**Background**

Builders of model cars, boats, aircraft and small robots need a cheap, strong metal-gear position servo of standard size. It turns to the angle that a pulse commands and holds it against a load. We are a components maker with our own lines and tooling, and we want one design that runs steadily on them and goes together quickly. Price decides the sale.

**Goals**

- Travel of 180 degrees, commanded by pulses of 0.5 to 2.5 ms.
- Stall torque of 1.05 N m and 60 degrees in 0.16 s unloaded, both at 6 V.
- Works a 1.5 kg load on a 20 mm horn, intermittently.
- The angle must stay true as the gears wear, and be known at power-up.
- A hard stop just past each end of travel that takes the full stall torque.
- A jammed linkage must not burn out the servo.

**Constraints**

- 500,000 a year.
- Mass at most 65 g with its lead.
- At most 50 mm from the lowest point to the shaft's tip.
- Drops into a 41 by 20.5 mm window in a 3 mm plate with its lead attached. Four screws hold it, on a 49.5 by 10 mm pattern, in rubber mounts that need 4.4 mm holes.
- Takes standard horns: 25-tooth spline, 5.9 mm across, M3 screw.
- Three-wire lead with a socket for 0.64 mm square pins at 2.54 mm pitch.
- Supply of 4.8 to 7.2 V.
- Used outdoors in dry dust. It need not be waterproof.

---

**What the load asks**

At stall, a 20 mm horn pulls with 1.05 / 0.020 = 52.5 N. The working load is 1.5 × 9.81 × 0.020 = 0.29 N m. The window fixes the body at 40.6 by 20 mm, which leaves 0.2 mm at each end.

**1. Four gear stages on two pins**

The motor must fit beside the output in a 20 mm width. A 17 mm can leaves about 1.4 mm of side wall at the deck. A small brushed motor runs at about 17,000 rpm, and the output needs 62.5 rpm, so the ratio is about 271.

Three stages would need 6.5:1 each. With a 10-tooth pinion of module 0.3, that wheel is about 0.3 × 67 = 20 mm across, as wide as the whole case. Four stages fit: 50/10 × 48/12 × 48/12 × 44/13 = 271. The compound gears share two pins, at X -1.1 and -10.1, with the output at X 10.3.

- Torque at about 88% a stage (60% in all): 6.5 mN m × 271 × 0.6 = about 1.05 N m.
- Motor at 6 V: 6 / (2.4 + 0.2 ohm) = 2.3 A. Less 0.2 A of idle current, at 3.1 mN m an ampere, that gives 6.5 mN m.
- Speed: 17,000 / 271 = 63 rpm, or 0.16 s for 60 degrees.

**2. Brass wheels, hardened steel pinions**

The last mesh carries 1.05 / 0.0088 = 119 N. Over 3.25 mm of module 0.4 teeth, with a form factor of 0.4, the stress is 119 / (3.25 × 0.4 × 0.4) = 229 MPa. Acetal teeth would strip. Half-hard C360 typically yields at about 310 MPa, but its standard guarantees only about 170, so the bar must be bought to a proven yield. The third wheel sees 49 / (2 × 0.3 × 0.4) = 204 MPa. The first two wheels see under 100 MPa, so they are only 1.0 and 1.2 mm wide.

Pinion teeth meet the load about four times as often as wheel teeth, so the three compound pinions are hardened C45. The motor pinion carries only about 4 N and is brass.

The pins are hardened needle rollers of 1.5 mm. The output mesh bends the centre pin by 127 N × 4.9 × 3.9 / 8.8 = 276 N mm, over 800 MPa if it acts at one point, which would bend a soft pin.

**3. Getting the train into the height**

The second wheel is a hollow bell. It turns over a fixed hood that bridges the motor pinion and carries the far pin. Its drum is 11.2 mm across, which leaves 0.28 mm to the third pinion. Each axis has 0.15 mm of end float, and overlapping gears still pass 0.25 mm apart when they float together.

**4. An output shaft that does not tilt**

Two 6 × 10 × 3 ball bearings stand 7.4 mm apart between centres. With the horn's pull taken at the shaft's tip, the lower one carries at worst 127 × 5.95 / 7.4 + 52.5 × 7.1 / 7.4 = 152 N, rounded up to 160 N, against a static rating of 215 N. Plain bushes cost less, but at a friction of 0.15 they would take about a tenth of the stall torque, and their wear would open the last mesh.

The lower bearing sits inside the output gear, on a hollow spigot of the deck. The upper journal slides in its bearing, so the case screws load neither bearing.

**5. Reading the angle at the output**

An encoder on the motor would resolve finely, but it would not know the angle at power-up and would miss gear wear. A potentiometer under the deck reads the output itself. Its shaft rises through the spigot and ends in a slit blade, 0.08 mm wider than its slot in the gear, so it follows without play. Its 220 degrees of track cover the 190 between the stops.

**6. Stops at the last shaft**

Gear 3 turns 190 × 44 / 13 = 643 degrees between the stops, so a simple pin and post work only at the output gear. A 1.5 mm hardened pin in the output gear, at radius 6.6, meets a post in the top cover 95 degrees each way. The force is 1.05 / 0.0066 = 159 N. At a lever of 1.45 mm the pin sees 159 × 1.45 / 0.33 = about 700 MPa. If the post's draft makes it bear only at its tip, 2.4 mm out, that rises to about 1,150 MPa, which steel at 60 HRC, yielding above 1,500 MPa, still stands. The posts tie into the bearing's boss and the side walls.

**7. A case in three layers**

A case split lengthwise would cut both bearing seats in two and leave the gears loose during closing. Three layers let everything stack along the shaft. The top cover holds the ears and the upper bearing, so much of the horn's pull goes straight to the mounting screws. A sideways pull puts 52.5 × 16.1 / 10 / 2 = 42 N on each hole. At the ear's root that is 42 × 4.45 / 7 = 27 MPa.

The material is PA6-GF30. The three mouldings weigh an estimated 13 g. Aluminium with the same walls would double that and take the servo past 65 g.

A lip with 0.05 mm of play lines up the top cover and helps to keep out dust; tongues centre the bottom one. Four 2 × 32 screws form about 5 mm of thread or more in the top cover.

**8. Lead, board and jams**

The board lies beside the motor. Two wires go to the motor, and three to the potentiometer with a loop of slack. The ribbon leaves through a soft grommet that the closing case squeezes. The grommet sits low, 3.6 mm above the base, so that the plate's edge can pass above it as the servo tilts in.

A stall puts 6 × 2.3 = 14 W into the servo. A self-resetting fuse guards against a shorted motor. The controller's program must cut the drive after 3 seconds of stall, then try again for 0.3 seconds in every 3, which would put in 14 × 0.3 / 3 = 1.4 W on average. This isn't in the model yet.

At 7.2 V a full stall would rise to about 1.3 N m, which the gears are not sized for. So the controller must read the supply while the motor rests and, above 6 V, switch the bridge to give 6 V on average. At 7.2 V it would be on for 6 / 7.2 = 83% of the time, and the stall would stay at about 1.05 N m. The model lacks this limit too.

**Making, at 500,000 a year**

- Case parts: injection moulded, with 0.5 degrees of draft on the main walls. The pin sockets set the gear centres, so their core pins are corrected after the first shots.
- Output gear, second and third wheels, motor pinion: turned from C360 bar and hobbed. The spline is finer than our smallest hob, module 0.3, and is milled.
- First wheel: blanked from C260 strip, reamed and hobbed.
- Compound pinions: turned, reamed to 1.55 mm, hobbed and hardened. Their turned-down teeth bite into the wheels.
- Grommet: moulded in TPE. Label: die cut. Control board: FR4, with its parts soldered on.
- Bought: motor, potentiometer, bearings, pins, screws, socket.

**Assembly**

1. Press pinions into wheels, the motor pinion onto its shaft, and the stop pin and lower bearing into the output gear.
2. Push the motor into the middle case from below and glue it. Seat the potentiometer at mid-travel and clamp it with its screw.
3. Lay in the soldered board and the grommet.
4. Lower gear 1 in 0.6 mm off its axis, because the far pin's boss overhangs it, and slide it back. Press in both pins.
5. Add gear 2, the output gear and gear 3, then grease.
6. Lower the top cover with its bearing over shaft and pins. Fit the bottom cover and drive four screws. Test, then stick on the label.

For service, the four screws give access to the board and free the gears, except gear 1, whose pressed pin must be drawn first. The glued motor is replaced together with the middle case.

**Check against the brief**

- Travel: met, 90 degrees each way.
- Stall torque and speed: not shown. The sums give 1.05 N m and 0.16 s with no margin, on a guessed 88% a stage. Gear efficiency is to be tested; if it is lower, the motor must be stronger.
- 1.5 kg on 20 mm: the torque is there, at about 0.8 A. Motor heating is to be tested.
- Angle known at power-up: met by reading the output. Angle true as the gears wear: the reading stays true, but the shaft gains play in the last mesh. That and the life of the track are to be tested.
- Hard stops: the pin is strong enough. The moulded posts are to be worked out and tested at stall, and made thicker than 2.6 mm if they give.
- Jam: not shown. The stall cut-out has to be written into the controller's program, then tested.
- Mass: met, about 55 g of 65.
- Height: met, 44.4 of 50 mm, including the screw heads that stand 1.5 mm proud at the motor's end.
- Window: the seated body fits. Tilting in would take about 41.1 mm with a sharp corner at the base; its rounding brings that to about 41.0, so there is no real margin. A larger radius there would undercut the screw heads' seats, so the body needs to be about 0.3 mm shorter, then a trial.
- Mounting, horn and socket: met, with 4.4 mm holes at 49.5 by 10 mm, 25 teeth across 5.9 mm, an M3 thread, and contacts for 0.64 mm pins at 2.54 mm.
- Supply: met from 4.8 V, with about 0.83 N m at stall, to 6 V. Above that it stays open until the controller holds the motor's average voltage to 6 V; without this, a full stall at 7.2 V reaches about 1.3 N m.
- Dust: to be tested. Only the bearing's shields close the shaft hole. If dust passes them, it needs a rubber-sealed bearing.
- Volume: the processes suit it. Price and assembly time: still to be worked out, from quotes and a trial run.

Weak spots still open: the last two brass wheels work near their yield stress at stall and will wear under lasting load; if the bar falls short, they need a stronger alloy. Moisture swells the nylon deck and opens the fine meshes; the loss of tooth contact is to be worked out, and a drier plastic such as PBT-GF30 taken if it is too great.

design.py (build123d, millimetres) builds the pieces and their assembly, and ends with product, the parts list, where each made piece names the folder of its shop programs. Its other words: bodies: what moves as one, the first standing still; joins: how the copies of a body hold; joints: a tree, each at 0 in the pose drawn; stops: copies that meet at the end of a range; couples: gears, screws, belts and cables; cables: drawn only; order: each copy with the way it comes from, and how far; show: about six seconds of the product at work; stands: false if it is held, hung or bolted down; mounted: what a wall, door or bench holds; yearly: how many are made in a year; spec: the ratings, loads, sizes and flows of such a product; drives: what moves each axis; tools: tool points with their payload; tolerances: datums, sizes and fits that matter, by piece. Part 1 of 2:

FILE: design.py
"""A pulse of 0.5 to 2.5 ms commands an angle within 180 degrees. A potentiometer under the deck, keyed into the output gear
reports the angle to the board, which drives the motor until the two agree. A pin in the output gear meets a post in the
top cover just past each end of that travel. 

Case sizes: X along the case toward the output, Y across it, Z from the base toward the shaft's tip."""

from collections import namedtuple
from math import acos, cos, pi, radians, sin, tan

from build123d import *


# Case
LENGTH, WIDTH, CORNER = 40.6, 20, 0.8  # at the upper seam
DRAFT = 0.5
EDGE, SEAM_BREAK = 0.5, 0.15  # radius on base and shoulder; chamfer along the two seams
WALL = 1.2
LOW_SEAM, HIGH_SEAM, SHOULDER = 4.5, 25.7, 34.8
ROOT_RADIUS = 0.35  # where walls meet floor and ceiling
LEAD_IN = 0.3  # chamfer of seats and spigots

# Top cover
EAR_Z, EAR_THICK, EAR_SPAN, EAR_WIDTH, EAR_CORNER = 26.8, 2.4, 54.6, 18.6, 1.5
EAR_PITCH, EAR_HOLE, EAR_SLOT = (49.5, 10), 4.4, 2.7  # standard servo mounting pattern
EAR_LOBE, EAR_POCKET, EAR_RIM = 8, 0.9, 1  # pocket under each ear
RIB_THICK, RIB_HIGH = 1, 1.5
PLATFORM_Z, PLATFORM_WIDTH, PLATFORM_ROUND, PLATFORM_BLEND, PLATFORM_EDGE = 36.5, 18.2, 19.7, 5, 0.25
PAD_Z, PAD_FROM, PAD_TO = 36.9, -14.4, -1.6
PIP_D = 4  # over the centre pin
HUMP_Z, HUMP_D = 36.2, 13.2
BOSS_RINGS = ((13.4, 37.8), (11, 38.7))  # diameter, top
SHAFT_HOLE = 6.4
LABEL, LABEL_THICK, LABEL_CORNER, LABEL_PLAY = (10.8, 15.8), 0.2, 0.5, 0.2
LABEL_X = (PAD_FROM + PAD_TO) / 2
SKIRT, LIP_PLAY = 0.8, 0.05  # rebate over the middle case's lip, which lines up the two bearings
OUTPUT_ROOM = 18.6  # walls relieved round the output gear

# Middle case
LIP_WIDE, LIP_HIGH, LIP_GAP, LIP_BREAK = 1.05, 0.8, 6.5, 1.2
DECK_Z, SIDE_WALL = 24.8, 1.35
PARTITION, PARTITION_END = 1.2, -4.3  # curved wall between motor and board
HOOD_D, HOOD_CEILING, HOOD_ROOM = 7.4, 27, 16  # hood over the motor pinion, open toward gear 1
SOCKET_D, THRUST_PAD = 3.6, 0.15  # bosses of the gear pins
SPIGOT_SHOULDER, SPIGOT_FLAT = 6.8, 3  # under the lower bearing's inner ring, with a flat that lets gear 1 in
SPIGOT_BORE = 3.6  # passes the potentiometer's shaft
DECK_RIB = 0.9  # ribs under the deck
STAY_X, STAY_THICK, STAY_REACH = (3.5, 12.5), 1.1, 1.1  # ribs behind the board

# Bottom cover
COVER_WALL = 1.2
TONGUE_FROM, TONGUE_TO, TONGUE_THICK, TONGUE_Z, TONGUE_PLAY = -4, 15.8, 0.9, 5.7, 0.1
TAB_WIDE, BOARD_PLAY = 3, 0.3  # tabs that keep the board on its ribs
MOTOR_REST, MOTOR_REST_PLAY = (7.4, 5.6), 0.3  # ring behind the motor's end cap

# Case screws
SCREW_PITCH = (36.2, 15.6)
SCREW_D, SCREW_LONG, SCREW_THREAD, SCREW_LEAD, SCREW_SHANK = 2, 32, 8, 0.7, 1.7
SCREW_HEAD, SCREW_HEAD_HIGH = 3.2, 1.5
COUNTERBORE, COUNTERBORE_DEEP, COUNTERBORE_MOUTH = 3.4, 1.1, 2.2  # the heads at the lead's end are sunk, in seats open to the end wall; those at the motor's end stand proud
SCREW_CROSS = (2, 0.5, 0.9)  # span, width, depth
SCREW_HOLE, SCREW_WAIST_Z, POST_D = 2.1, 20, 4.4  # through base and middle case
SCREW_PILOT, PILOT_POST_D, PILOT_Z = 1.65, 4, 33.7  # in the top cover

# Gear train. The module 0.3 wheels are shifted in a little less than their pinions are shifted out, which makes up for the play on the pins.
# Most of the backlash comes off the hardened pinions, so that the brass teeth stay full.
Teeth = namedtuple("Teeth", "count module shift backlash")
PRESSURE_ANGLE = 20
MOTOR_PINION, WHEEL_1 = Teeth(10, 0.3, 0.35, 0.01), Teeth(50, 0.3, -0.3, 0.04)
PINION_1 = PINION_2 = Teeth(12, 0.3, 0.3, 0.04)
WHEEL_2 = WHEEL_3 = Teeth(48, 0.3, -0.25, 0.01)
PINION_3, OUTPUT_WHEEL = Teeth(13, 0.4, 0.3, 0.05), Teeth(44, 0.4, -0.3, 0)
OUTPUT_X = 10.3
CENTRE_X = OUTPUT_X - OUTPUT_WHEEL.module * (OUTPUT_WHEEL.count + PINION_3.count) / 2
FAR_X = CENTRE_X - WHEEL_3.module * (WHEEL_3.count + PINION_2.count) / 2

END_PLAY, END_FLOAT = 0.05, 0.15  # grease film at each thrust face, and the whole float on each axis
PASSING = 0.25  # left between gears that overlap in plan when they have floated toward each other
PIN_D, CENTRE_PIN, FAR_PIN = 1.5, 13.8, 7.8  # DIN 5402 needle rollers
CENTRE_PIN_Z, FAR_PIN_Z = 22.4, 28.1  # floors of their sockets in the deck
PIN_GRIP, PIN_SLIP, PIN_ROOM = 0.015, 0.02, 0.15  # pressed into the deck at 1% of strain; the top cover slips over their tips
FAR_SOCKET_SLOT = 0.1  # the cover's far socket is this much longer along X, so that it finds both pins
PIN_POSITION = 0.1  # tolerance of the deck's sockets
PIN_BORE = 1.55  # running bore of the pinions, reamed H7
BORE_CHAMFER = 0.1  # at the mouth of each pinion's bore
HUB_D, HUB_HIGH = 2.8, 0.2  # plain thrust hub at each end of a pinion, inside its tooth roots
STUB_GRIP, STUB_CHAMFER = 0.09, 0.15  # a pinion's turned-down teeth bite into its wheel
WHEEL_1_WIDE, WHEEL_1_BORE = 1, 3.6
WHEEL_2_WIDE, WHEEL_2_BORE = 1.2, 3.6
DRUM_D, DRUM_HIGH, DRUM_HOLLOW, DRUM_WEB = 11.2, 4.9, 9, 1.2
WHEEL_3_WIDE, WHEEL_3_BORE, DISH_D, DISH_DEEP = 2, 5.2, 12, 0.5
OUTPUT_WIDE = 3.3
MOTOR_PINION_Z, MOTOR_PINION_WIDE = 24.5, 2.1

# Heights, from the deck up. As drawn, gears 1 and 2 can sink by one film and gear 3 by two; each can rise by the rest of the float.
GEAR_1_Z = DECK_Z + THRUST_PAD + END_PLAY + HUB_HIGH
GEAR_2_Z = GEAR_1_Z + WHEEL_1_WIDE + END_FLOAT + PASSING
PINION_1_TOP = GEAR_2_Z + WHEEL_2_WIDE
OUTPUT_Z = PINION_1_TOP + END_FLOAT + PASSING
PINION_3_Z = PINION_1_TOP + 2 * HUB_HIGH + END_PLAY
WHEEL_3_Z = OUTPUT_Z + OUTPUT_WIDE + END_FLOAT + PASSING + 2 * END_PLAY
PINION_2_Z, PINION_2_TOP = GEAR_2_Z + DRUM_HIGH - DRUM_WEB, WHEEL_3_Z + WHEEL_3_WIDE
UPPER_BEARING_Z = PINION_2_TOP + END_PLAY + PASSING
PINION_1_WIDE = PINION_1_TOP - GEAR_1_Z - WHEEL_1_WIDE
PINION_2_WIDE = PINION_2_TOP - PINION_2_Z - DRUM_WEB
PINION_3_WIDE, WHEEL_3_HUB = WHEEL_3_Z - PINION_3_Z, WHEEL_3_WIDE - DISH_DEEP

# Output gear and its bearings
COLLAR_D, OUTPUT_HUB_D = 6.8, 16.2  # the hub under the wheel holds the lower bearing and the stop pin
TIP_Z = 42.9
SPLINE_TEETH, SPLINE_D, SPLINE_ROOT = 25, 5.9, 5.3  # standard 25T servo spline
SPLINE_LONG, SPLINE_CHAMFER = 3.6, 0.3
NECK_D, NECK_LONG = 5.1, 1.5  # the spline's gaps run out into it at full depth
HORN_THREAD, HORN_PITCH, HORN_MOUTH = 3, 0.5, 4.4  # M3 horn screw
HORN_THREAD_DEEP, HORN_DRILL_DEEP = 5, 7
Bearing = namedtuple("Bearing", "bore outside wide")
BEARING, LOWER_BEARING_Z = Bearing(6, 10, 3), 26.9  # two MR106ZZ, static rating 215 N against 160 N at stall on a 20 mm horn
RING_THICK, RING_EDGE = 0.45, 0.1
COVER_SEAT_PLAY, CRUSH_RIBS, CRUSH_GRIP, CRUSH_ROUND = 0.1, 8, 0.09, 0.4  # the moulded seat clears the ring and its ribs grip it
SEAT_GRIP_BRASS, JOURNAL_PLAY, SPIGOT_PLAY = 0.01, 0.01, 0.05  # N7 seat and g6 journal on the output gear
COLLAR_Z = UPPER_BEARING_Z - END_FLOAT  # the journal slides in the upper bearing, so the case screws load neither bearing
RELIEF_STEP, RELIEF_DEEP = 0.5, 0.25  # a seat's shoulder bears on the outer ring only

# End stops
TRAVEL, STOP_ANGLE = 90, 95  # commanded, and to the stop, each way from the middle
STOP_R, STOP_PIN, STOP_PIN_OUT, STOP_GRIP = 6.6, 6.8, 2.4, 0.02  # DIN 5402 needle roller, pressed into a reamed hole
STOP_POST_THICK, STOP_POST_FROM, STOP_POST_TO = 2.6, 5.5, 9  # from the bearing's boss into the side wall

# Motor
MOTOR_Z, MOTOR_D, MOTOR_LONG = 21.7, 17, 19
MOTOR_GRIP, MOTOR_GLUE = 0.02, 0.2  # its boss is pushed tight into the deck and its face sits on the ribs; its pocket leaves room for glue
MOTOR_BOSS, MOTOR_BOSS_HIGH, MOTOR_CAP, MOTOR_CAN_EDGE = 5, 1, 1.5, 0.8
MOTOR_SHAFT, MOTOR_SHAFT_OUT = 1.5, MOTOR_PINION_Z + MOTOR_PINION_WIDE - MOTOR_Z
KNURL_D, KNURL_TEETH, KNURL_GROOVE = 1.59, 12, 0.25  # straight knurl under the pinion
MOTOR_TAB, MOTOR_TAB_Y = (2, 0.3, 1.2), 6

# Potentiometer, 13 mm servo type; its face lies on the same ribs as the motor's
POT_Z, POT_D, POT_LONG, POT_EDGE = MOTOR_Z, 13, 4.5, 0.2
POT_BUSH, POT_BUSH_HIGH, POT_PLAY = 5, 1.5, 0.1  # its pilot in the deck
POT_KEY, POT_KEY_ANGLE = (0.6, 2, 1.2), 45  # tab of the can that a notch in the seat keeps from turning
POT_SEAT = (14, 11.6)  # ring above the can's rim
POT_SHAFT, POT_SHAFT_OUT, POT_SHAFT_PLAY, POT_WIPER = 3, 10.4, 0.04, (10, 1.5)
DRIVE_SLOT, DRIVE_SLOT_DEEP = (4.4, 1.8), 2.3  # in the output gear, in the floor of the lower bearing's seat
BLADE_LONG, BLADE_SLIT, BLADE_SPRING = 3, (0.6, 4.5), 0.08  # the shaft ends in a slit blade, which springs against both flanks of the slot and so has no backlash
POT_LUG, POT_LUG_PITCH, POT_LUG_Y = (1, 0.3, 1.5), 2, -4
POT_SCREW_R, POT_SCREW_ANGLE, POT_SCREW_LONG, POT_SCREW_COLLAR = 8.6, 155, 5, (6, 0.5)  # its collar clamps the can's rim
POT_PILOT_DEEP, POT_CLAMP = 6, 0.25  # the screw's post ends short of the can's back, so the collar always bears on the can; driven to 0.1 N m
POT_SCREW_X, POT_SCREW_Y = OUTPUT_X + POT_SCREW_R * cos(radians(POT_SCREW_ANGLE)), POT_SCREW_R * sin(radians(POT_SCREW_ANGLE))
POT_WIRE, POT_WIRE_BEND, POT_LOOP_Y = 0.8, 2.8, 2.5  # a loop of slack lets the board be lifted out

# Control board
BOARD_X, BOARD_Z, BOARD, BOARD_THICK = 9.35, 8, (18.9, 17), 1
BOARD_NOTCH, BOARD_CORNER = (3, 3), 0.8  # clear of the screw posts
LEAD_PAD_X, LEAD_PAD_PITCH = 13.9, 2
MOTOR_PAD_X = 1.7
POT_PAD_X, POT_PAD_Y, POT_PAD_PITCH = 2.85, -3.75, 1.4

# Grommet, lead and socket
CORE_D = 1.3
LEAD_Z, MOTOR_WIRE = 3.6, 1.1
GROMMET_NECK, GROMMET_FLANGE, FLANGE_THICK = (5.7, 2.7), (7.4, 3.4), 1
GROMMET_SQUEEZE = 0.4  # the closed case presses the neck onto the ribbon
NOSE_ROOT, NOSE_TIP, NOSE_LONG, GROMMET_CORNER = (6.8, 3), (5.5, 2.6), 4.5, 0.4
PLUG, PLUG_PITCH, PLUG_CHAMFER = (14, 7.9, 2.5), 2.54, 0.5  # three-way servo socket for 0.64 square pins at 2.54
PLUG_BAND, PLUG_BAND_HIGH = 4.6, 0.4
PLUG_WINDOW_X, PLUG_WINDOW, PLUG_LATCH, PLUG_SLIT = 9.7, (2.4, 1.7), 3, 0.3
CONTACT, CONTACT_FROM, CONTACT_LONG, CONTACT_PIN, PLUG_MOUTH = 1.7, 1.5, 11.5, 0.64, 1
PLUG_AT, PLUG_HEADING, PLUG_LEAN = (16.6, 23.9, 4.1), 149, 25
LEAD_WAY = [
    (31.2, -0.8, 3, 85), (22, 7, 2.2, -75), (11, 4.3, 2.4, 5), (-3, 7, 5.8, -15),
    (-15.1, 9.6, 5.8, -25), (-21.8, 9.9, 4.8, -20), (-27.3, 7.3, 4, 0), (-33.5, 2.7, 3.3, 15), (-36.4, -2.6, 2.9, 10),
    (-36.5, -8.1, 2.6, 20), (-35.1, -13.7, 2.5, 15), (-32.8, -19.5, 2.5, -10), (-30.7, -25.2, 2.7, -45), (-29.1, -30.9, 2.7, -95),
    (-26.9, -36.9, 2.2, -130), (-24.1, -43.2, 1.8, -140), (-19.2, -49.9, 1.8, -150), (-11.8, -55.2, 1.9, -160), (-3.7, -57.9, 2, -170),
    (4, -57.1, 2, -190), (11.1, -54.4, 2, -210), (19.9, -49.4, 2.1, -235), (28.2, -44.6, 2.1, -245), (35.9, -38.2, 2.2, -270),
    (41.1, -31, 2.4, -305), (45.7, -23.4, 2.7, -340), (46.9, -16.3, 3, -350), (46.1, -7.4, 3.3, -365), (44.1, 0.2, 3.5, -370),
    (39.2, 7.6, 3.7, -365), (33.8, 13.6, 3.9, -350), (25.1, 18.9, 4, -335),
]

UP = (Align.CENTER, Align.CENTER, Align.MIN)
DOWN = (Align.CENTER, Align.CENTER, Align.MAX)
RIM_INSET = (HIGH_SEAM - LOW_SEAM) * tan(radians(DRAFT))  # the middle case narrows toward the base
DECK_UNDER = DECK_Z - WALL
LIP_Z = HIGH_SEAM + LIP_HIGH
END_WALL_X = LENGTH / 2 - RIM_INSET
SCREW_SEATS = [(end * SCREW_PITCH[0] / 2, side * SCREW_PITCH[1] / 2, z) for end, z in ((-1, 0), (1, COUNTERBORE_DEEP)) for side in (-1, 1)]
NECK_THROUGH = COVER_WALL + END_PLAY  # the grommet's neck spans the end wall


def level(z):
    return Plane.XY.offset(z)


def tip_diameter(teeth):
    return teeth.module * (teeth.count + 2 + 2 * teeth.shift)


def tooth_outline(teeth):
    """Involute teeth, the first centred on +X."""
    pressure = radians(PRESSURE_ANGLE)
    pitch = teeth.module * teeth.count / 2
    base, tip = pitch * cos(pressure), tip_diameter(teeth) / 2
    root = tip - 2.25 * teeth.module
    thick = teeth.module * (pi / 2 + 2 * teeth.shift * tan(pressure)) - teeth.backlash
    start = max(base, root)

    def flank(r, side, middle):
        roll = acos(min(base / r, 1))
        angle = middle + side * (thick / (2 * pitch) + tan(pressure) - pressure - tan(roll) + roll)
        return r * cos(angle), r * sin(angle)

    radii = [start + (tip - start) * k / 4 for k in range(5)]
    step = 2 * pi / teeth.count
    with BuildSketch() as outline:
        with BuildLine():
            for middle in (k * step for k in range(teeth.count)):
                for side in (-1, 1):
                    Spline([flank(r, side, middle) for r in radii])
                    if root < base:
                        Line(flank(root, side, middle), flank(base, side, middle))
                RadiusArc(flank(tip, -1, middle), flank(tip, 1, middle), -tip)
                RadiusArc(flank(root, 1, middle), flank(root, -1, middle + step), -root)
        make_face()
    return outline.sketch


def drafted(outline, start, end, angle=DRAFT, round_at=None):
    """The outline raised from one height to another, narrowing on its way (widening, at a negative angle), its edge rounded at one of them."""
    way = (0, 0, 1 if end > start else -1)
    with BuildPart() as prism:
        extrude(level(start) * outline, abs(end - start), dir=way)
        walls = [face for face in prism.faces() if abs(face.normal_at().Z) < 0.5]
        draft(walls, Plane((0, 0, start), z_dir=way), angle)
        if round_at is not None:
            fillet(prism.edges().filter_by_position(Axis.Z, round_at - 0.01, round_at + 0.01), ROOT_RADIUS)
    return prism.part


def case_outline(inset=0):
    with BuildSketch() as outline:
        RectangleRounded(LENGTH - 2 * inset, WIDTH - 2 * inset, max(CORNER - inset, 0.3))
    return outline.sketch


def room_outline(wall, post=POST_D):
    """The inside of the case, less the four screw posts, each filled out into its corner."""
    with BuildSketch() as room:
        Rectangle(LENGTH - 2 * wall, WIDTH - 2 * wall)
        with GridLocations(SCREW_PITCH[0] + post, SCREW_PITCH[1] + post, 2, 2):
            RectangleRounded(2 * post, 2 * post, post / 2, mode=Mode.SUBTRACT)
    return room.sketch


def platform_outline(inset=0):
    with BuildSketch() as outline:
        with Locations((PAD_FROM + inset, 0)):
            Rectangle(OUTPUT_X - PAD_FROM - inset, PLATFORM_WIDTH - 2 * inset, align=(Align.MIN, Align.CENTER))
        with Locations((OUTPUT_X, 0)):
            Circle(PLATFORM_ROUND / 2 - inset)
        if not inset:
            fillet([corner for corner in outline.vertices() if 0 < corner.X < OUTPUT_X - 1], PLATFORM_BLEND)
    return outline.sketch


def grommet_notch():
    with BuildPart() as notch:
        with Locations((END_WALL_X, 0, LEAD_Z)):
            Box(4 * WALL, GROMMET_NECK[0], GROMMET_NECK[1] - GROMMET_SQUEEZE)
    return notch.part


def make_top_cover():
    ceiling = PLATFORM_Z - WALL
    with BuildPart() as cover:
        # Body, parted at the ears' underside
        add(drafted(case_outline(), EAR_Z, SHOULDER))
        fillet(cover.edges().group_by(Axis.Z)[-1], EDGE)
        with BuildSketch(level(HIGH_SEAM)):
            add(case_outline())
        extrude(amount=EAR_Z - HIGH_SEAM)
        chamfer(cover.edges().group_by(Axis.Z)[0], SEAM_BREAK)

        # Hump over the far pin, platform, label pad with its pip, and stepped shaft boss
        with Locations((FAR_X, 0, SHOULDER)):
            Cylinder(HUMP_D / 2, HUMP_Z - SHOULDER, align=UP)
        fillet(cover.edges().group_by(Axis.Z)[-1], PLATFORM_EDGE)
        with BuildSketch(level(SHOULDER - 2 * EDGE)):
            add(platform_outline())
        extrude(amount=PLATFORM_Z - SHOULDER + 2 * EDGE)
        fillet(cover.edges().group_by(Axis.Z)[-1], PLATFORM_EDGE)
        with BuildSketch(level(SHOULDER)):
            with Locations((LABEL_X, 0)):
                Rectangle(PAD_TO - PAD_FROM, PLATFORM_WIDTH)
            with Locations((CENTRE_X, 0)):
                Circle(PIP_D / 2)
        extrude(amount=PAD_Z - SHOULDER)
        fillet(cover.edges().group_by(Axis.Z)[-1], PLATFORM_EDGE)
        with BuildSketch(level(PAD_Z)):
            with Locations((LABEL_X, 0)):
                RectangleRounded(LABEL[0] + LABEL_PLAY, LABEL[1] + LABEL_PLAY, LABEL_CORNER)
        extrude(amount=-LABEL_THICK, mode=Mode.SUBTRACT)
        for diameter, top in BOSS_RINGS:
            with Locations((OUTPUT_X, 0, PLATFORM_Z)):
                Cylinder(diameter / 2, top - PLATFORM_Z, align=UP)
            fillet(cover.edges().group_by(Axis.Z)[-1], PLATFORM_EDGE)

        # Ears with keyhole slots, a rib above and a pocket below
        with BuildSketch(level(EAR_Z)):
            RectangleRounded(EAR_SPAN, EAR_WIDTH, EAR_CORNER)
            with GridLocations(*EAR_PITCH, 2, 2):
                Circle(EAR_HOLE / 2, mode=Mode.SUBTRACT)
            with GridLocations(EAR_SPAN, EAR_PITCH[1], 2, 2):
                Rectangle(EAR_SPAN - EAR_PITCH[0], EAR_SLOT, mode=Mode.SUBTRACT)
        extrude(amount=EAR_THICK)
        ear_top, root_x = EAR_Z + EAR_THICK, LENGTH / 2 - EDGE
        with BuildSketch(Plane.XZ):
            Polygon((root_x, ear_top), (EAR_SPAN / 2, ear_top), (root_x, ear_top + RIB_HIGH), align=None)
            mirror(about=Plane.YZ)
        extrude(amount=RIB_THICK / 2, both=True)
        with BuildSketch(level(EAR_Z)):
            Rectangle(EAR_SPAN - 2 * EAR_RIM, EAR_LOBE - EAR_RIM)
            Rectangle(LENGTH, WIDTH, mode=Mode.SUBTRACT)
            with GridLocations(EAR_SPAN, EAR_PITCH[1], 2, 2):
                SlotCenterToCenter(EAR_SPAN - EAR_PITCH[0], EAR_LOBE, mode=Mode.SUBTRACT)
        extrude(amount=EAR_POCKET, mode=Mode.SUBTRACT)

        # Gear room: rebate, main hollow, relief for the output gear, stepped ceiling
        with BuildSketch(level(HIGH_SEAM)):
            add(case_outline(SKIRT))
        extrude(amount=LIP_HIGH, mode=Mode.SUBTRACT)
        add(drafted(room_outline(WALL, PILOT_POST_D), LIP_Z, SHOULDER - WALL, round_at=SHOULDER - WALL), mode=Mode.SUBTRACT)
        with BuildSketch(level(HIGH_SEAM)):
            with Locations((OUTPUT_X, 0)):
                Circle(OUTPUT_ROOM / 2)
        extrude(amount=WHEEL_3_Z - HIGH_SEAM, taper=DRAFT, mode=Mode.SUBTRACT)
        with BuildSketch(level(WHEEL_3_Z)):
            add(platform_outline(WALL))
        extrude(amount=ceiling - WHEEL_3_Z, mode=Mode.SUBTRACT)
        with Locations((FAR_X, 0, SHOULDER - WALL)):
            Cylinder(HUMP_D / 2 - WALL, HUMP_Z - SHOULDER, align=UP, mode=Mode.SUBTRACT)

        # Two posts for the stop pin
        with BuildSketch(mode=Mode.PRIVATE) as posts:
            with Locations(Location((OUTPUT_X, 0), STOP_ANGLE)), Locations((0, PIN_D / 2)):
                Rectangle(WIDTH, STOP_POST_THICK, align=(Align.MIN, Align.MIN))
            mirror(about=Plane.XZ)
            with Locations((OUTPUT_X, 0)):
                Circle(STOP_POST_FROM, mode=Mode.SUBTRACT)
            Rectangle(LENGTH, 2 * STOP_POST_TO, mode=Mode.INTERSECT)
        for post in posts.faces():
            add(drafted(post, ceiling, WHEEL_3_Z))

        # Bearing seat
        seat_r = BEARING.outside / 2
        with Locations((OUTPUT_X, 0, UPPER_BEARING_Z)):
            Cylinder(seat_r + WALL, ceiling - UPPER_BEARING_Z, align=UP)
            Cone(seat_r + LEAD_IN, seat_r - LEAD_IN, 2 * LEAD_IN, align=UP, mode=Mode.SUBTRACT)
            Cylinder(seat_r - RELIEF_STEP, BEARING.wide + RELIEF_DEEP, align=UP, mode=Mode.SUBTRACT)
            Cylinder(SHAFT_HOLE / 2, TIP_Z - UPPER_BEARING_Z, align=UP, mode=Mode.SUBTRACT)
        with BuildSketch(Plane((OUTPUT_X, 0, UPPER_BEARING_Z))):
            Circle(seat_r + COVER_SEAT_PLAY / 2)
            with PolarLocations(seat_r - CRUSH_GRIP / 2 + CRUSH_ROUND, CRUSH_RIBS):
                Circle(CRUSH_ROUND, mode=Mode.SUBTRACT)
        extrude(amount=BEARING.wide, mode=Mode.SUBTRACT)

        # Pin sockets, which slip over the pins' tips; their bosses take the gears' end thrust
        socket_r = (PIN_D + PIN_SLIP) / 2
        for x, mouth, pin_top, slot in (
            (CENTRE_X, WHEEL_3_Z + WHEEL_3_HUB + HUB_HIGH + END_FLOAT - 2 * END_PLAY, CENTRE_PIN_Z + CENTRE_PIN, 0),
            (FAR_X, PINION_2_TOP + HUB_HIGH + END_FLOAT - END_PLAY, FAR_PIN_Z + FAR_PIN, FAR_SOCKET_SLOT),
        ):
            with Locations((x, 0, mouth)):
                Cylinder(SOCKET_D / 2, ceiling - mouth, align=UP)
                Cone(socket_r + LEAD_IN, socket_r, LEAD_IN, align=UP, mode=Mode.SUBTRACT)
            with BuildSketch(Plane((x, 0, mouth))):
                if slot:
                    SlotCenterToCenter(slot, 2 * socket_r)
                else:
                    Circle(socket_r)
            extrude(amount=pin_top + PIN_ROOM - mouth, mode=Mode.SUBTRACT)

        # Pilot holes for the case screws
        with Locations(level(LIP_Z)), GridLocations(*SCREW_PITCH, 2, 2):
            Cylinder(SCREW_PILOT / 2, PILOT_Z - LIP_Z, align=UP, mode=Mode.SUBTRACT)
            Cone(SCREW_HOLE / 2, SCREW_PILOT / 2, LEAD_IN, align=UP, mode=Mode.SUBTRACT)
    return cover.part


def make_middle_case():
    pocket_r, hole_r = (MOTOR_D + MOTOR_GLUE) / 2, (MOTOR_BOSS - MOTOR_GRIP) / 2
    with BuildPart() as case:
        # Body, parted at the upper seam, with the lip round the sunken gear deck
        add(drafted(case_outline(), HIGH_SEAM, LOW_SEAM))
        chamfer(case.edges().group_by(Axis.Z)[0], SEAM_BREAK)
        with BuildSketch(level(HIGH_SEAM)):
            add(case_outline(SKIRT + LIP_PLAY))
            with Locations((CENTRE_X, 0)):
                Rectangle(LIP_GAP, WIDTH, mode=Mode.SUBTRACT)
            with GridLocations(SCREW_PITCH[0] + SCREW_HOLE, SCREW_PITCH[1] + SCREW_HOLE, 2, 2):
                Rectangle(SCREW_HOLE + LIP_BREAK, SCREW_HOLE + LIP_BREAK, mode=Mode.SUBTRACT)  # the screws break the lip's corners
        extrude(amount=LIP_HIGH)
        chamfer(case.edges().group_by(Axis.Z)[-1], LEAD_IN)
        with BuildSketch(level(DECK_Z)):
            add(room_outline(SKIRT + LIP_PLAY + LIP_WIDE))
        extrude(amount=LIP_Z - DECK_Z, mode=Mode.SUBTRACT)

        # Motor pocket and board room, cored from below
        with BuildSketch(mode=Mode.PRIVATE) as rooms:
            add(room_outline(SIDE_WALL))
            with Locations((PARTITION_END, 0)):
                Rectangle(LENGTH, WIDTH, align=(Align.MAX, Align.CENTER), mode=Mode.SUBTRACT)
            with Locations((FAR_X, 0)):
                Circle(pocket_r + PARTITION, mode=Mode.SUBTRACT)
                Circle(pocket_r)
        for room in rooms.faces():
            add(drafted(room, DECK_UNDER, LOW_SEAM, -DRAFT, round_at=DECK_UNDER), mode=Mode.SUBTRACT)
        with BuildSketch(mode=Mode.PRIVATE) as stays:
            with Locations([(x, side * (WIDTH / 2 - SIDE_WALL)) for x in STAY_X for side in (-1, 1)]):
                Rectangle(STAY_THICK, 2 * STAY_REACH)
        for stay in stays.faces():
            add(drafted(stay, DECK_UNDER, BOARD_Z + BOARD_THICK))

        # Ribs under the deck: they seat motor and potentiometer square, and carry the centre pin's boss and the spigot to the walls
        with BuildSketch(level(MOTOR_Z)):
            Rectangle(LENGTH - SIDE_WALL, DECK_RIB)
            with Locations((FAR_X, 0), (OUTPUT_X, 0)):
                Rectangle(DECK_RIB, WIDTH - SIDE_WALL)
        extrude(amount=DECK_UNDER - MOTOR_Z)

        # Motor seat, and the hood that carries the far pin over the motor pinion
        with BuildSketch(level(DECK_Z)):
            with Locations((FAR_X, 0)):
                Circle(HOOD_D / 2)
            with Locations((CENTRE_X, 0)):
                Circle(HOOD_ROOM / 2, mode=Mode.SUBTRACT)
        extrude(amount=HOOD_CEILING + WALL - DECK_Z)
        with Locations((FAR_X, 0, MOTOR_Z)):
            Cylinder(HOOD_D / 2, DECK_UNDER - MOTOR_Z, align=UP)
            Cylinder(hole_r, HOOD_CEILING - MOTOR_Z, align=UP, mode=Mode.SUBTRACT)
            Cone(hole_r + LEAD_IN, hole_r, LEAD_IN, align=UP, mode=Mode.SUBTRACT)

        # Blind sockets that the pins are pressed into
        socket_r = (PIN_D - PIN_GRIP) / 2
        for x, foot, floor, mouth in (
            (CENTRE_X, MOTOR_Z, CENTRE_PIN_Z, DECK_Z + THRUST_PAD),
            (FAR_X, HOOD_CEILING, FAR_PIN_Z, PINION_2_Z - HUB_HIGH - END_PLAY),
        ):
            with Locations((x, 0, mouth)):
                Cylinder(SOCKET_D / 2, mouth - foot, align=DOWN)
                Cylinder(socket_r, mouth - floor, align=DOWN, mode=Mode.SUBTRACT)
                Cone(socket_r, socket_r + LEAD_IN / 2, LEAD_IN / 2, align=DOWN, mode=Mode.SUBTRACT)

        # Spigot for the lower bearing, bored through for the potentiometer's shaft
        spigot_top = LOWER_BEARING_Z + BEARING.wide
        with BuildSketch(Plane((OUTPUT_X, 0, DECK_Z))):
            Circle(SPIGOT_SHOULDER / 2)
            with Locations((-SPIGOT_FLAT, 0)):
                Rectangle(SPIGOT_SHOULDER, SPIGOT_SHOULDER, align=(Align.MAX, Align.CENTER), mode=Mode.SUBTRACT)
        extrude(amount=LOWER_BEARING_Z - DECK_Z)
        with Locations((OUTPUT_X, 0, MOTOR_Z)):
            Cylinder((BEARING.bore - SPIGOT_PLAY) / 2, spigot_top - MOTOR_Z, align=UP)
        chamfer(case.edges().filter_by(GeomType.CIRCLE).filter_by(lambda e: e.arc_center.X > OUTPUT_X - 1).sort_by(Axis.Z)[-1], LEAD_IN)
        with BuildSketch(Plane((OUTPUT_X, 0, POT_Z))):
            Circle(SPIGOT_BORE / 2)
        extrude(amount=spigot_top - POT_Z, taper=DRAFT, mode=Mode.SUBTRACT)

        # Seat of the potentiometer: a pilot for its bush, a ring with a notch for its tab, and the post of its screw
        pilot_r = (POT_BUSH + POT_PLAY) / 2
        with BuildSketch(Plane((OUTPUT_X, 0, POT_Z))):
            Circle(POT_SEAT[0] / 2)
            Circle(POT_SEAT[1] / 2, mode=Mode.SUBTRACT)
            with PolarLocations(POT_D / 2, 1, POT_KEY_ANGLE):
                Rectangle(2 * WALL, POT_KEY[1] + POT_PLAY, mode=Mode.SUBTRACT)
            Circle(pilot_r + WALL)
            Circle(pilot_r, mode=Mode.SUBTRACT)
        extrude(amount=DECK_UNDER - POT_Z)
        with Locations((OUTPUT_X, 0, POT_Z)):
            Cylinder(pilot_r, DECK_UNDER - POT_Z, align=UP, mode=Mode.SUBTRACT)
            Cone(pilot_r + LEAD_IN, pilot_r, LEAD_IN, align=UP, mode=Mode.SUBTRACT)
        post_end = POT_Z - POT_LONG + POT_CLAMP
        with BuildSketch(Plane((POT_SCREW_X, POT_SCREW_Y, DECK_UNDER))):
            Circle(PILOT_POST_D / 2)
        extrude(amount=post_end - DECK_UNDER, taper=DRAFT)
        with Locations((POT_SCREW_X, POT_SCREW_Y, post_end)):
            Cylinder(SCREW_PILOT / 2, POT_PILOT_DEEP, align=UP, mode=Mode.SUBTRACT)
            Cone(SCREW_HOLE / 2, SCREW_PILOT / 2, LEAD_IN, align=UP, mode=Mode.SUBTRACT)

        # Screw passages, drafted both ways from their waist
        with BuildSketch(mode=Mode.PRIVATE) as passages:
            with GridLocations(*SCREW_PITCH, 2, 2):
                Circle(SCREW_HOLE / 2)
        for passage in passages.faces():
            for end in (LOW_SEAM, LIP_Z):
                add(drafted(passage, SCREW_WAIST_Z, end, -DRAFT), mode=Mode.SUBTRACT)
        add(grommet_notch(), mode=Mode.SUBTRACT)
    return case.part


def make_bottom_cover():
    tongue_y = WIDTH / 2 - SIDE_WALL + RIM_INSET - TONGUE_PLAY  # outer face, inside the middle case's rim
    with BuildPart() as cover:
        add(drafted(case_outline(RIM_INSET), LOW_SEAM, 0))
        fillet(cover.edges().group_by(Axis.Z)[0], EDGE)
        add(drafted(room_outline(RIM_INSET + COVER_WALL), LOW_SEAM, WALL, round_at=WALL), mode=Mode.SUBTRACT)

        # Tongues locate the cover; their tabs keep the board on its ribs
        for side in (-1, 1):
            with BuildSketch(level(WALL)):
                with Locations(((TONGUE_FROM + TONGUE_TO) / 2, side * (tongue_y - TONGUE_THICK / 2))):
                    Rectangle(TONGUE_TO - TONGUE_FROM, TONGUE_THICK)
            extrude(amount=TONGUE_Z - WALL, taper=DRAFT)
            with BuildSketch(level(TONGUE_Z)):
                with Locations([(x, side * (tongue_y - TONGUE_THICK / 2)) for x in STAY_X]):
                    Rectangle(TAB_WIDE, TONGUE_THICK - TONGUE_PLAY)
            extrude(amount=BOARD_Z - BOARD_PLAY - TONGUE_Z, taper=DRAFT)

        with BuildSketch(level(WALL)):
            with Locations((FAR_X, 0)):
                Circle(MOTOR_REST[0] / 2)
                Circle(MOTOR_REST[1] / 2, mode=Mode.SUBTRACT)
        extrude(amount=MOTOR_Z - MOTOR_LONG - MOTOR_REST_PLAY - WALL)
        with GridLocations(*SCREW_PITCH, 2, 2):
            Cylinder(SCREW_HOLE / 2, LOW_SEAM, align=UP, mode=Mode.SUBTRACT)
        with BuildSketch():
            with Locations((SCREW_PITCH[0] / 2, 0)), GridLocations(0, SCREW_PITCH[1], 1, 2):
                Circle(COUNTERBORE / 2)
                Rectangle(COUNTERBORE, COUNTERBORE_MOUTH, align=(Align.MIN, Align.CENTER))
        extrude(amount=COUNTERBORE_DEEP, mode=Mode.SUBTRACT)
        add(grommet_notch(), mode=Mode.SUBTRACT)
    return cover.part


def make_output_gear():
    """From the hub's face, which lies flush with the lower bearing."""
    tip, wheel_from = TIP_Z - LOWER_BEARING_Z, OUTPUT_Z - LOWER_BEARING_Z
    spline_from, journal_from = tip - SPLINE_LONG, COLLAR_Z - LOWER_BEARING_Z
    seat_r, seat_deep = (BEARING.outside - SEAT_GRIP_BRASS) / 2, BEARING.wide
    spline_r = SPLINE_D / 2
    with BuildPart() as spline:
        with BuildSketch(level(spline_from)):
            Circle(spline_r)
            with PolarLocations(SPLINE_ROOT / 2, SPLINE_TEETH, 180 / SPLINE_TEETH):
                Polygon((0, 0), (1, -1), (1, 1), align=None, mode=Mode.SUBTRACT)  # gaps of 90 degrees
        extrude(amount=SPLINE_LONG)
        with Locations((0, 0, tip)):
            Cone(spline_r - SPLINE_CHAMFER + SPLINE_LONG, spline_r - SPLINE_CHAMFER, SPLINE_LONG, align=DOWN, mode=Mode.INTERSECT)
    with BuildPart() as gear:
        Cylinder((BEARING.bore - JOURNAL_PLAY) / 2, spline_from - NECK_LONG, align=UP)
        chamfer(gear.edges().sort_by(Axis.Z)[-1], LEAD_IN)
        Cylinder(NECK_D / 2, spline_from, align=UP)
        Cylinder(COLLAR_D / 2, journal_from, align=UP)
        Cylinder(OUTPUT_HUB_D / 2, wheel_from, align=UP)
        extrude(level(wheel_from) * tooth_outline(OUTPUT_WHEEL), OUTPUT_WIDE, dir=(0, 0, 1))
        add(spline.part)
        # Seat of the lower bearing
        Cylinder(seat_r, seat_deep, align=UP, mode=Mode.SUBTRACT)
        Cone(seat_r + LEAD_IN, seat_r, LEAD_IN, align=UP, mode=Mode.SUBTRACT)
        Cylinder(seat_r - RELIEF_STEP, seat_deep + RELIEF_DEEP, align=UP, mode=Mode.SUBTRACT)
        # Slot that drives the potentiometer, and the stop pin's hole
        with BuildSketch(level(seat_deep + RELIEF_DEEP)):
            SlotOverall(*DRIVE_SLOT)
        extrude(amount=DRIVE_SLOT_DEEP, mode=Mode.SUBTRACT)
        with Locations((STOP_R, 0)):
            Cylinder((PIN_D - STOP_GRIP) / 2, wheel_from + OUTPUT_WIDE, align=UP, mode=Mode.SUBTRACT)
        # Thread for the horn screw
        with Locations((0, 0, tip)):
            CounterSinkHole(HORN_THREAD / 2, HORN_MOUTH / 2, HORN_THREAD_DEEP, counter_sink_angle=90)
            Hole((HORN_THREAD - HORN_PITCH) / 2, HORN_DRILL_DEEP)
    return gear.part


def plain_wheel(teeth, wide, bore):
    with BuildPart() as wheel:
        extrude(tooth_outline(teeth), wide, dir=(0, 0, 1))
        Hole(bore / 2)
    return wheel.part


def make_wheel_1():
    return plain_wheel(WHEEL_1, WHEEL_1_WIDE, WHEEL_1_BORE)


def make_wheel_2():
    with BuildPart() as wheel:
        extrude(tooth_outline(WHEEL_2), WHEEL_2_WIDE, dir=(0, 0, 1))
        Cylinder(DRUM_D / 2, DRUM_HIGH, align=UP)
        Cylinder(DRUM_HOLLOW / 2, DRUM_HIGH - DRUM_WEB, align=UP, mode=Mode.SUBTRACT)
        Hole(WHEEL_2_BORE / 2)
    return wheel.part


def make_wheel_3():
    with BuildPart() as wheel:
        add(plain_wheel(WHEEL_3, WHEEL_3_WIDE, WHEEL_3_BORE))
        with Locations((0, 0, WHEEL_3_WIDE)):
            Cylinder(DISH_D / 2, DISH_DEEP, align=DOWN, mode=Mode.SUBTRACT)
    return wheel.part


def stub_pinion(teeth, wide, wheel_bore, stub_long):
    """A pinion whose teeth run on, turned down to stubs, through the length that is pressed into its wheel. A thrust hub stands out at each end."""
    stub_r, shoulder = (wheel_bore + STUB_GRIP) / 2, HUB_HIGH + stub_long
    with BuildPart() as pinion:
        extrude(level(HUB_HIGH) * tooth_outline(teeth), stub_long + wide, dir=(0, 0, 1))
        with BuildSketch(Plane.XZ):
            outside = tip_diameter(teeth)
            Polygon((stub_r - STUB_CHAMFER, HUB_HIGH), (outside, HUB_HIGH), (outside, shoulder), (stub_r, shoulder), (stub_r, HUB_HIGH + STUB_CHAMFER), align=None)
        revolve(axis=Axis.Z, mode=Mode.SUBTRACT)
        Cylinder(HUB_D / 2, shoulder + wide + HUB_HIGH, align=UP)
        Hole(PIN_BORE / 2)
        Cone(PIN_BORE / 2 + BORE_CHAMFER, PIN_BORE / 2, BORE_CHAMFER, align=UP, mode=Mode.SUBTRACT)
    return pinion.part


def make_pinion_1():
    return stub_pinion(PINION_1, PINION_1_WIDE, WHEEL_1_BORE, WHEEL_1_WIDE)


def make_pinion_2():
    return stub_pinion(PINION_2, PINION_2_WIDE, WHEEL_2_BORE, DRUM_WEB)


def make_pinion_3():
    return stub_pinion(PINION_3, PINION_3_WIDE, WHEEL_3_BORE, WHEEL_3_HUB)


def make_motor_pinion():
    with BuildPart() as pinion:
        add(plain_wheel(MOTOR_PINION, MOTOR_PINION_WIDE, MOTOR_SHAFT))
        Cone(MOTOR_SHAFT / 2 + BORE_CHAMFER, MOTOR_SHAFT / 2, BORE_CHAMFER, align=UP, mode=Mode.SUBTRACT)
    return pinion.part


def make_grommet():
    """Along X from the case's outer face; the ribbon's width lies along Y."""
    inner_end, tip = -NECK_THROUGH - FLANGE_THICK, FLANGE_THICK + NOSE_LONG
    with BuildPart() as grommet:
        with BuildSketch(Plane.YZ):
            Rectangle(*GROMMET_NECK)
        extrude(amount=-NECK_THROUGH)
        with BuildSketch(Plane.YZ, Plane.YZ.offset(inner_end)):
            RectangleRounded(*GROMMET_FLANGE, GROMMET_CORNER)
        extrude(amount=FLANGE_THICK)
        for x, section in ((FLANGE_THICK, NOSE_ROOT), (tip, NOSE_TIP)):
            with BuildSketch(Plane.YZ.offset(x)):
                RectangleRounded(*section, GROMMET_CORNER)
        loft()
        add(grommet_slot(), mode=Mode.SUBTRACT)
    return grommet.part


def grommet_slot():
    """The ribbon's way through the grommet, tightest at the nose."""
    with BuildPart() as slot:
        with BuildSketch(Plane.YZ.offset(FLANGE_THICK + NOSE_LONG)) as mouth:
            SlotCenterToCenter(2 * CORE_D, CORE_D)
        extrude(-mouth.sketch.face(), NOSE_LONG + 2 * FLANGE_THICK + NECK_THROUGH, taper=-DRAFT)
    return slot.part


def make_label():
    with BuildPart() as label:
        with BuildSketch():
            RectangleRounded(*LABEL, LABEL_CORNER)
        extrude(amount=LABEL_THICK)
    return label.part


def make_control_board():
    with BuildPart() as board:
        with BuildSketch() as outline:
            Rectangle(*BOARD)
            with Locations([(BOARD[0] / 2, side * BOARD[1] / 2) for side in (-1, 1)]):
                Rectangle(2 * BOARD_NOTCH[0], 2 * BOARD_NOTCH[1], mode=Mode.SUBTRACT)
            fillet(outline.vertices(), BOARD_CORNER)
        extrude(amount=BOARD_THICK)
    return board.part


def make_motor_can():
    with BuildPart() as can:
        Cylinder(MOTOR_D / 2, MOTOR_LONG - MOTOR_CAP, align=DOWN)
        fillet(can.edges().sort_by(Axis.Z)[-1], MOTOR_CAN_EDGE)
        Cylinder(MOTOR_BOSS / 2, MOTOR_BOSS_HIGH, align=UP)
        with Locations((0, 0, -MOTOR_LONG)):
            Cylinder(MOTOR_D / 2 - LEAD_IN, MOTOR_CAP, align=UP)
            Cylinder(MOTOR_BOSS / 2, MOTOR_BOSS_HIGH, align=DOWN)
            with GridLocations(0, 2 * MOTOR_TAB_Y, 1, 2):
                Box(*MOTOR_TAB, align=DOWN)
        with Locations((0, 0, -MOTOR_LONG)):
            Cylinder(MOTOR_SHAFT / 2 + 0.02, MOTOR_LONG + MOTOR_BOSS_HIGH, align=UP, mode=Mode.SUBTRACT)
        with Locations((0, 0, -MOTOR_LONG / 2)):
            Cylinder(MOTOR_D / 2 - 2.3, MOTOR_LONG - 4 * MOTOR_CAP + 2 * END_PLAY, mode=Mode.SUBTRACT)  # between the magnets
    return can.part


def make_motor_rotor():
    with BuildPart() as rotor:
        with Locations((0, 0, MOTOR_SHAFT_OUT)):
            Cylinder(MOTOR_SHAFT / 2, MOTOR_SHAFT_OUT + MOTOR_LONG - END_PLAY, align=DOWN)
            Cylinder(KNURL_D / 2, MOTOR_PINION_WIDE, align=DOWN)
        chamfer(rotor.edges().sort_by(Axis.Z)[-1], STUB_CHAMFER)
        with BuildSketch(level(MOTOR_SHAFT_OUT)):
            with PolarLocations(KNURL_D / 2, KNURL_TEETH):
                Circle(KNURL_GROOVE / 2)
        extrude(amount=-MOTOR_PINION_WIDE, mode=Mode.SUBTRACT)
        with Locations((0, 0, -MOTOR_LONG / 2)):
            Cylinder(MOTOR_D / 2 - 2.6, MOTOR_LONG - 4 * MOTOR_CAP)  # armature
    return rotor.part


def make_potentiometer_body():
    """From its mounting face: can, bush, locating tab and three solder lugs."""
    with BuildPart() as body:
        Cylinder(POT_D / 2, POT_LONG, align=DOWN)
        fillet(body.edges().sort_by(Axis.Z)[0], POT_EDGE)
        Cylinder(POT_BUSH / 2, POT_BUSH_HIGH, align=UP)
        chamfer(body.edges().sort_by(Axis.Z)[-1], LEAD_IN)
        with PolarLocations(POT_D / 2 - POT_KEY[0], 1, POT_KEY_ANGLE):
            Box(*POT_KEY, align=UP)
        with Locations((0, POT_LUG_Y, -POT_LONG)), GridLocations(POT_LUG_PITCH, 0, 3, 1):
            Box(*POT_LUG, align=DOWN)
        with Locations((0, 0, -POT_LONG / 2)):
            Cylinder((POT_SHAFT + POT_SHAFT_PLAY) / 2, POT_LONG, align=UP, mode=Mode.SUBTRACT)
            Cylinder(POT_WIPER[0] / 2 + LEAD_IN, POT_WIPER[1] + 2 * END_PLAY, mode=Mode.SUBTRACT)  # over the track
    return body.part


def make_potentiometer_shaft():
    """With the wiper's carrier; the blade lies along X at mid-travel."""
    with BuildPart() as shaft:
        with Locations((0, 0, -POT_LONG / 2)):
            Cylinder(POT_WIPER[0] / 2, POT_WIPER[1])
            Cylinder(POT_SHAFT / 2, POT_LONG / 2 + POT_SHAFT_OUT, align=UP)
        with BuildSketch(Plane.YZ):
            flat, root = (DRIVE_SLOT[1] + BLADE_SPRING) / 2, POT_SHAFT_OUT - BLADE_LONG
            Polygon((flat, root), (POT_SHAFT, root), (POT_SHAFT, POT_SHAFT_OUT), (flat - LEAD_IN, POT_SHAFT_OUT), (flat, POT_SHAFT_OUT - LEAD_IN), align=None)
            mirror(about=Plane.YZ)
        extrude(amount=POT_SHAFT, both=True, mode=Mode.SUBTRACT)
        with Locations((0, 0, POT_SHAFT_OUT)):
            Box(2 * POT_SHAFT, *BLADE_SLIT, align=DOWN, mode=Mode.SUBTRACT)
    return shaft.part


def bearing_ring(inside, outside, wide):
    with BuildPart() as ring:
        Cylinder(outside / 2, wide, align=UP)
        Hole(inside / 2)
        chamfer(ring.edges().filter_by(GeomType.CIRCLE), RING_EDGE)
    return ring.part


def make_inner_ring():
    return bearing_ring(BEARING.bore, BEARING.bore + 2 * RING_THICK, BEARING.wide)


def make_outer_ring():
    """With its shields, which lie just under the faces."""
    with BuildPart() as ring:
        add(bearing_ring(BEARING.outside - 2 * RING_THICK, BEARING.outside, BEARING.wide))
        with BuildSketch(level(2 * RING_EDGE)):
            Circle(BEARING.outside / 2 - RING_THICK)
            Circle(BEARING.bore / 2 + RING_THICK + 0.02, mode=Mode.SUBTRACT)
        extrude(amount=BEARING.wide - 4 * RING_EDGE)
    return ring.part


def gear_pin(long):
    with BuildPart() as pin:
        Cylinder(PIN_D / 2, long, align=UP)
        chamfer(pin.edges().filter_by(GeomType.CIRCLE), PIN_D / 10)
    return pin.part


def make_centre_pin():
    return gear_pin(CENTRE_PIN)


def make_far_pin():
    return gear_pin(FAR_PIN)


def make_stop_pin():
    return gear_pin(STOP_PIN)


def pan_head():
    span, wide, deep = SCREW_CROSS
    with BuildPart() as head:
        Cylinder(SCREW_HEAD / 2, SCREW_HEAD_HIGH, align=UP)
        fillet(head.edges().sort_by(Axis.Z)[-1], SCREW_HEAD_HIGH / 2)
        with BuildSketch(level(SCREW_HEAD_HIGH)):
            Rectangle(span, wide)
            Rectangle(wide, span)
        extrude(amount=-deep, mode=Mode.SUBTRACT)
    return head.part


def make_case_screw():
    with BuildPart() as screw:
        with Locations((0, 0, SCREW_THREAD - SCREW_LONG)):
            Cylinder(SCREW_D / 2, SCREW_THREAD, align=DOWN)
        chamfer(screw.edges().sort_by(Axis.Z)[0], LEAD_IN)
        Cylinder(SCREW_SHANK / 2, SCREW_LONG - SCREW_THREAD, align=DOWN)
        add(pan_head())
    return screw.part


def make_potentiometer_screw():
    with BuildPart() as screw:
        Cylinder(SCREW_D / 2, POT_SCREW_LONG, align=DOWN)
        chamfer(screw.edges().sort_by(Axis.Z)[0], LEAD_IN)
        Cylinder(POT_SCREW_COLLAR[0] / 2, POT_SCREW_COLLAR[1], align=UP)
        add(pan_head())
    return screw.part

def make_socket_housing():
    """Along X from the lead's end to the mouth, latch windows toward +Z."""
    long, wide, thick = PLUG
    along = (Align.MIN, Align.CENTER, Align.CENTER)
    with BuildPart() as housing:
        Box(long, wide, thick, align=along)
        chamfer(housing.edges().filter_by(Axis.X).group_by(Axis.Z)[0], PLUG_CHAMFER)  # keys it in the receiver
        with Locations((0, 0, -PLUG_BAND_HIGH / 2)):
            Box(PLUG_BAND, wide, thick + PLUG_BAND_HIGH, align=along)
        with GridLocations(0, PLUG_PITCH, 1, 3):
            Box(CONTACT_FROM + CONTACT_LONG, CONTACT, CONTACT, align=along, mode=Mode.SUBTRACT)
            Box(long, PLUG_MOUTH, PLUG_MOUTH, align=along, mode=Mode.SUBTRACT)
        with BuildSketch():
            with Locations((PLUG_WINDOW_X, 0)), GridLocations(0, PLUG_PITCH, 1, 3):
                Rectangle(*PLUG_WINDOW)
                with Locations((-(PLUG_WINDOW[0] + PLUG_LATCH) / 2, 0)), GridLocations(0, PLUG_WINDOW[1] - PLUG_SLIT, 1, 2):
                    Rectangle(PLUG_LATCH, PLUG_SLIT)
        extrude(amount=thick, mode=Mode.SUBTRACT)
    return housing.part


def make_socket_contact():
    with BuildPart() as contact:
        with BuildSketch(Plane.YZ.offset(CONTACT_FROM)):
            Rectangle(CONTACT, CONTACT)
            Rectangle(CONTACT_PIN, CONTACT_PIN, mode=Mode.SUBTRACT)
        extrude(amount=CONTACT_LONG)
    return contact.part


LYING = Location((0, 0, WIDTH / 2), (90, 0, 0))
PLUG_PLACE = Pos(PLUG_AT) * Rot(Z=PLUG_HEADING) * Rot(X=-90 - PLUG_LEAN)
SHAFT_WAY, BASE_WAY = [0, -1, 0], [0, 1, 0]


def place(x, z, y=0):
    return LYING * Pos(x, y, z)


def point(x, z, y=0):
    return list(place(x, z, y).position)


def meshed(pinion):
    """Half a pitch round, so that a gap faces the wheel's tooth."""
    return Rot(Z=180 / pinion.count)


def lead_core(side):
    """One core from its pad to its contact; side is 1 for ground, 0 for supply and -1 for signal."""
    bend = BOARD_Z - LEAD_Z
    nose = END_WALL_X + FLANGE_THICK + NOSE_LONG
    plug_way = list(Vector(1, 0, 0).rotate(Axis.Z, PLUG_HEADING))
    way = [
        ["case", point(LEAD_PAD_X, BOARD_Z, side * LEAD_PAD_PITCH), BASE_WAY],
        ["case", point(LEAD_PAD_X + bend, LEAD_Z, side * CORE_D), [1, 0, 0]],
        ["case", point(nose, LEAD_Z, side * CORE_D), [1, 0, 0]],
    ]
    middles = [Vector(point(nose, LEAD_Z)), *(Vector(row[:3]) for row in LEAD_WAY), Vector(PLUG_AT)]
    for before, here, after, row in zip(middles, middles[1:], middles[2:], LEAD_WAY):
        run = ((here - before).normalized() + (after - here).normalized()).normalized()
        left = Vector(0, 0, 1).cross(run).normalized()
        across = run.cross(left) * cos(radians(row[3])) + left * sin(radians(row[3]))
        way.append(["case", list(here + across * side * CORE_D), list(run)])
    for x in (0, CONTACT_FROM):
        way.append(["case", list((PLUG_PLACE * Pos(x, -side * PLUG_PITCH, 0)).position), plug_way])
    return way


def motor_wire(side):
    low = MOTOR_Z - MOTOR_LONG - MOTOR_TAB[2] + MOTOR_WIRE / 2
    bend = 4 * MOTOR_WIRE
    return [
        ["case", point(FAR_X + MOTOR_TAB[0] / 2, low, side * MOTOR_TAB_Y), [1, 0, 0]],
        ["case", point(MOTOR_PAD_X - bend, low, side * MOTOR_TAB_Y), [1, 0, 0]],
        ["case", point(MOTOR_PAD_X, low + bend, side * MOTOR_TAB_Y), SHAFT_WAY],
        ["case", point(MOTOR_PAD_X, BOARD_Z, side * MOTOR_TAB_Y), SHAFT_WAY],
    ]


def pot_wire(side):
    """From a lug of the potentiometer round a loop to its pad; side is 1 for ground, 0 for the wiper and -1 for 3.3 V."""
    lug_x, pad_x, lug_z = OUTPUT_X + side * POT_LUG_PITCH, POT_PAD_X - side * POT_PAD_PITCH, POT_Z - POT_LONG - POT_LUG[2]
    middle, radius, z = (OUTPUT_X + POT_PAD_X) / 2, (OUTPUT_X - POT_PAD_X) / 2 + side * (POT_WIRE + POT_PLAY), lug_z - POT_WIRE_BEND
    out, back = [0, 0, 1], [0, 0, -1]
    return [
        ["case", point(lug_x, lug_z, POT_LUG_Y), BASE_WAY],
        ["case", point(lug_x, z, POT_LUG_Y + POT_WIRE_BEND), out],
        ["case", point(middle + radius, z, POT_LOOP_Y), out],
        ["case", point(middle, z, POT_LOOP_Y + radius), [-1, 0, 0]],
        ["case", point(middle - radius, z, POT_LOOP_Y), back],
        ["case", point(pad_x, z, POT_PAD_Y + POT_WIRE_BEND), back],
        ["case", point(pad_x, z - POT_WIRE_BEND, POT_PAD_Y), BASE_WAY],
        ["case", point(pad_x, BOARD_Z + BOARD_THICK, POT_PAD_Y), BASE_WAY],
    ]


if __name__ == "__main__":
    screw, contact = make_case_screw(), make_socket_contact()
    assembly = Compound(children=[
        LYING * make_middle_case(),  # Middle case-1
        LYING * make_top_cover(),  # Top cover-1
        LYING * make_bottom_cover(),  # Bottom cover-1
        *[place(x, z, y) * Rot(X=180) * screw for x, y, z in SCREW_SEATS],  # Case screw
        place(LABEL_X, PAD_Z - LABEL_THICK) * make_label(),  # Label-1
        place(OUTPUT_X, LOWER_BEARING_Z) * make_output_gear(),  # Output gear-1
        place(OUTPUT_X + STOP_R, OUTPUT_Z + OUTPUT_WIDE + STOP_PIN_OUT - STOP_PIN) * make_stop_pin(),  # Stop pin-1
        place(OUTPUT_X, UPPER_BEARING_Z) * make_inner_ring(),  # Upper bearing inner ring-1
        place(OUTPUT_X, UPPER_BEARING_Z) * make_outer_ring(),  # Upper bearing outer ring-1
        place(OUTPUT_X, LOWER_BEARING_Z) * make_inner_ring(),  # Lower bearing inner ring-1
        place(OUTPUT_X, LOWER_BEARING_Z) * make_outer_ring(),  # Lower bearing outer ring-1
        place(CENTRE_X, CENTRE_PIN_Z) * make_centre_pin(),  # Centre pin-1
        place(FAR_X, FAR_PIN_Z) * make_far_pin(),  # Far pin-1
        place(CENTRE_X, WHEEL_3_Z) * make_wheel_3(),  # Third wheel-1
        place(CENTRE_X, WHEEL_3_Z + WHEEL_3_HUB + HUB_HIGH) * meshed(PINION_3) * Rot(X=180) * make_pinion_3(),  # Third pinion-1
        place(FAR_X, GEAR_2_Z) * make_wheel_2(),  # Second wheel-1
        place(FAR_X, PINION_2_Z - HUB_HIGH) * meshed(PINION_2) * make_pinion_2(),  # Second pinion-1
        place(CENTRE_X, GEAR_1_Z) * make_wheel_1(),  # First wheel-1
        place(CENTRE_X, GEAR_1_Z - HUB_HIGH) * meshed(PINION_1) * make_pinion_1(),  # First pinion-1
        place(FAR_X, MOTOR_PINION_Z) * meshed(MOTOR_PINION) * make_motor_pinion(),  # Motor pinion-1
        place(FAR_X, MOTOR_Z) * make_motor_can(),  # Motor can-1
        place(FAR_X, MOTOR_Z) * make_motor_rotor(),  # Motor rotor-1
        place(OUTPUT_X, POT_Z) * make_potentiometer_body(),  # Potentiometer body-1
        place(OUTPUT_X, POT_Z) * make_potentiometer_shaft(),  # Potentiometer shaft-1
        place(POT_SCREW_X, POT_Z - POT_LONG, POT_SCREW_Y) * Rot(X=180) * make_potentiometer_screw(),  # Potentiometer screw-1
        place(BOARD_X, BOARD_Z + BOARD_THICK) * Rot(X=180) * make_control_board(),  # Control board-1
        place(END_WALL_X, LEAD_Z) * make_grommet(),  # Grommet-1
        PLUG_PLACE * make_socket_housing(),  # Socket housing-1
        *[PLUG_PLACE * spot * contact for spot in GridLocations(0, PLUG_PITCH, 1, 3)],  # Socket contact
    ])

CASE_PLASTIC = {"material": "PA6-GF30", "finish": "#2b282f plastic"}
BRASS = {"material": "brass C360", "finish": "brass"}
PINION_STEEL = {"material": "steel C45", "finish": "steel"}
MOTOR = "brushed DC motor 17 x 19, knurled shaft 1.5, 6 V, 17500 rpm at 0.15 A, 2.4 ohm, 7.2 mN m at 2.5 A"
POTENTIOMETER = "servo potentiometer 13 mm, 5k linear, 220 degrees of track, shaft 3 with a slit blade"
SOCKET = "three-way servo socket, 2.54 mm pitch, 3 A, with crimp contacts"
MR106 = {"bought": "ball bearing MR106ZZ 6 x 10 x 3", "material": "bearing steel", "finish": "steel"}
# At 6 V, with 0.2 ohm in lead, bridge and fuse, the motor stalls at 2.3 A and 6.5 mN m, and runs free at 17000 rpm; it works through 271:1 at 60%
VOLTS, MOTOR_OHMS, STALL_AMPS = 6, 2.4, 2.3
STALL_TORQUE, FREE_SPEED = 1.05, 375  # N m (10.7 kgf cm) and degrees a second (0.16 s for 60 degrees)

product = {
    "name": "Metal-gear position servo, 180 degrees, type",
    "yearly": 500000,
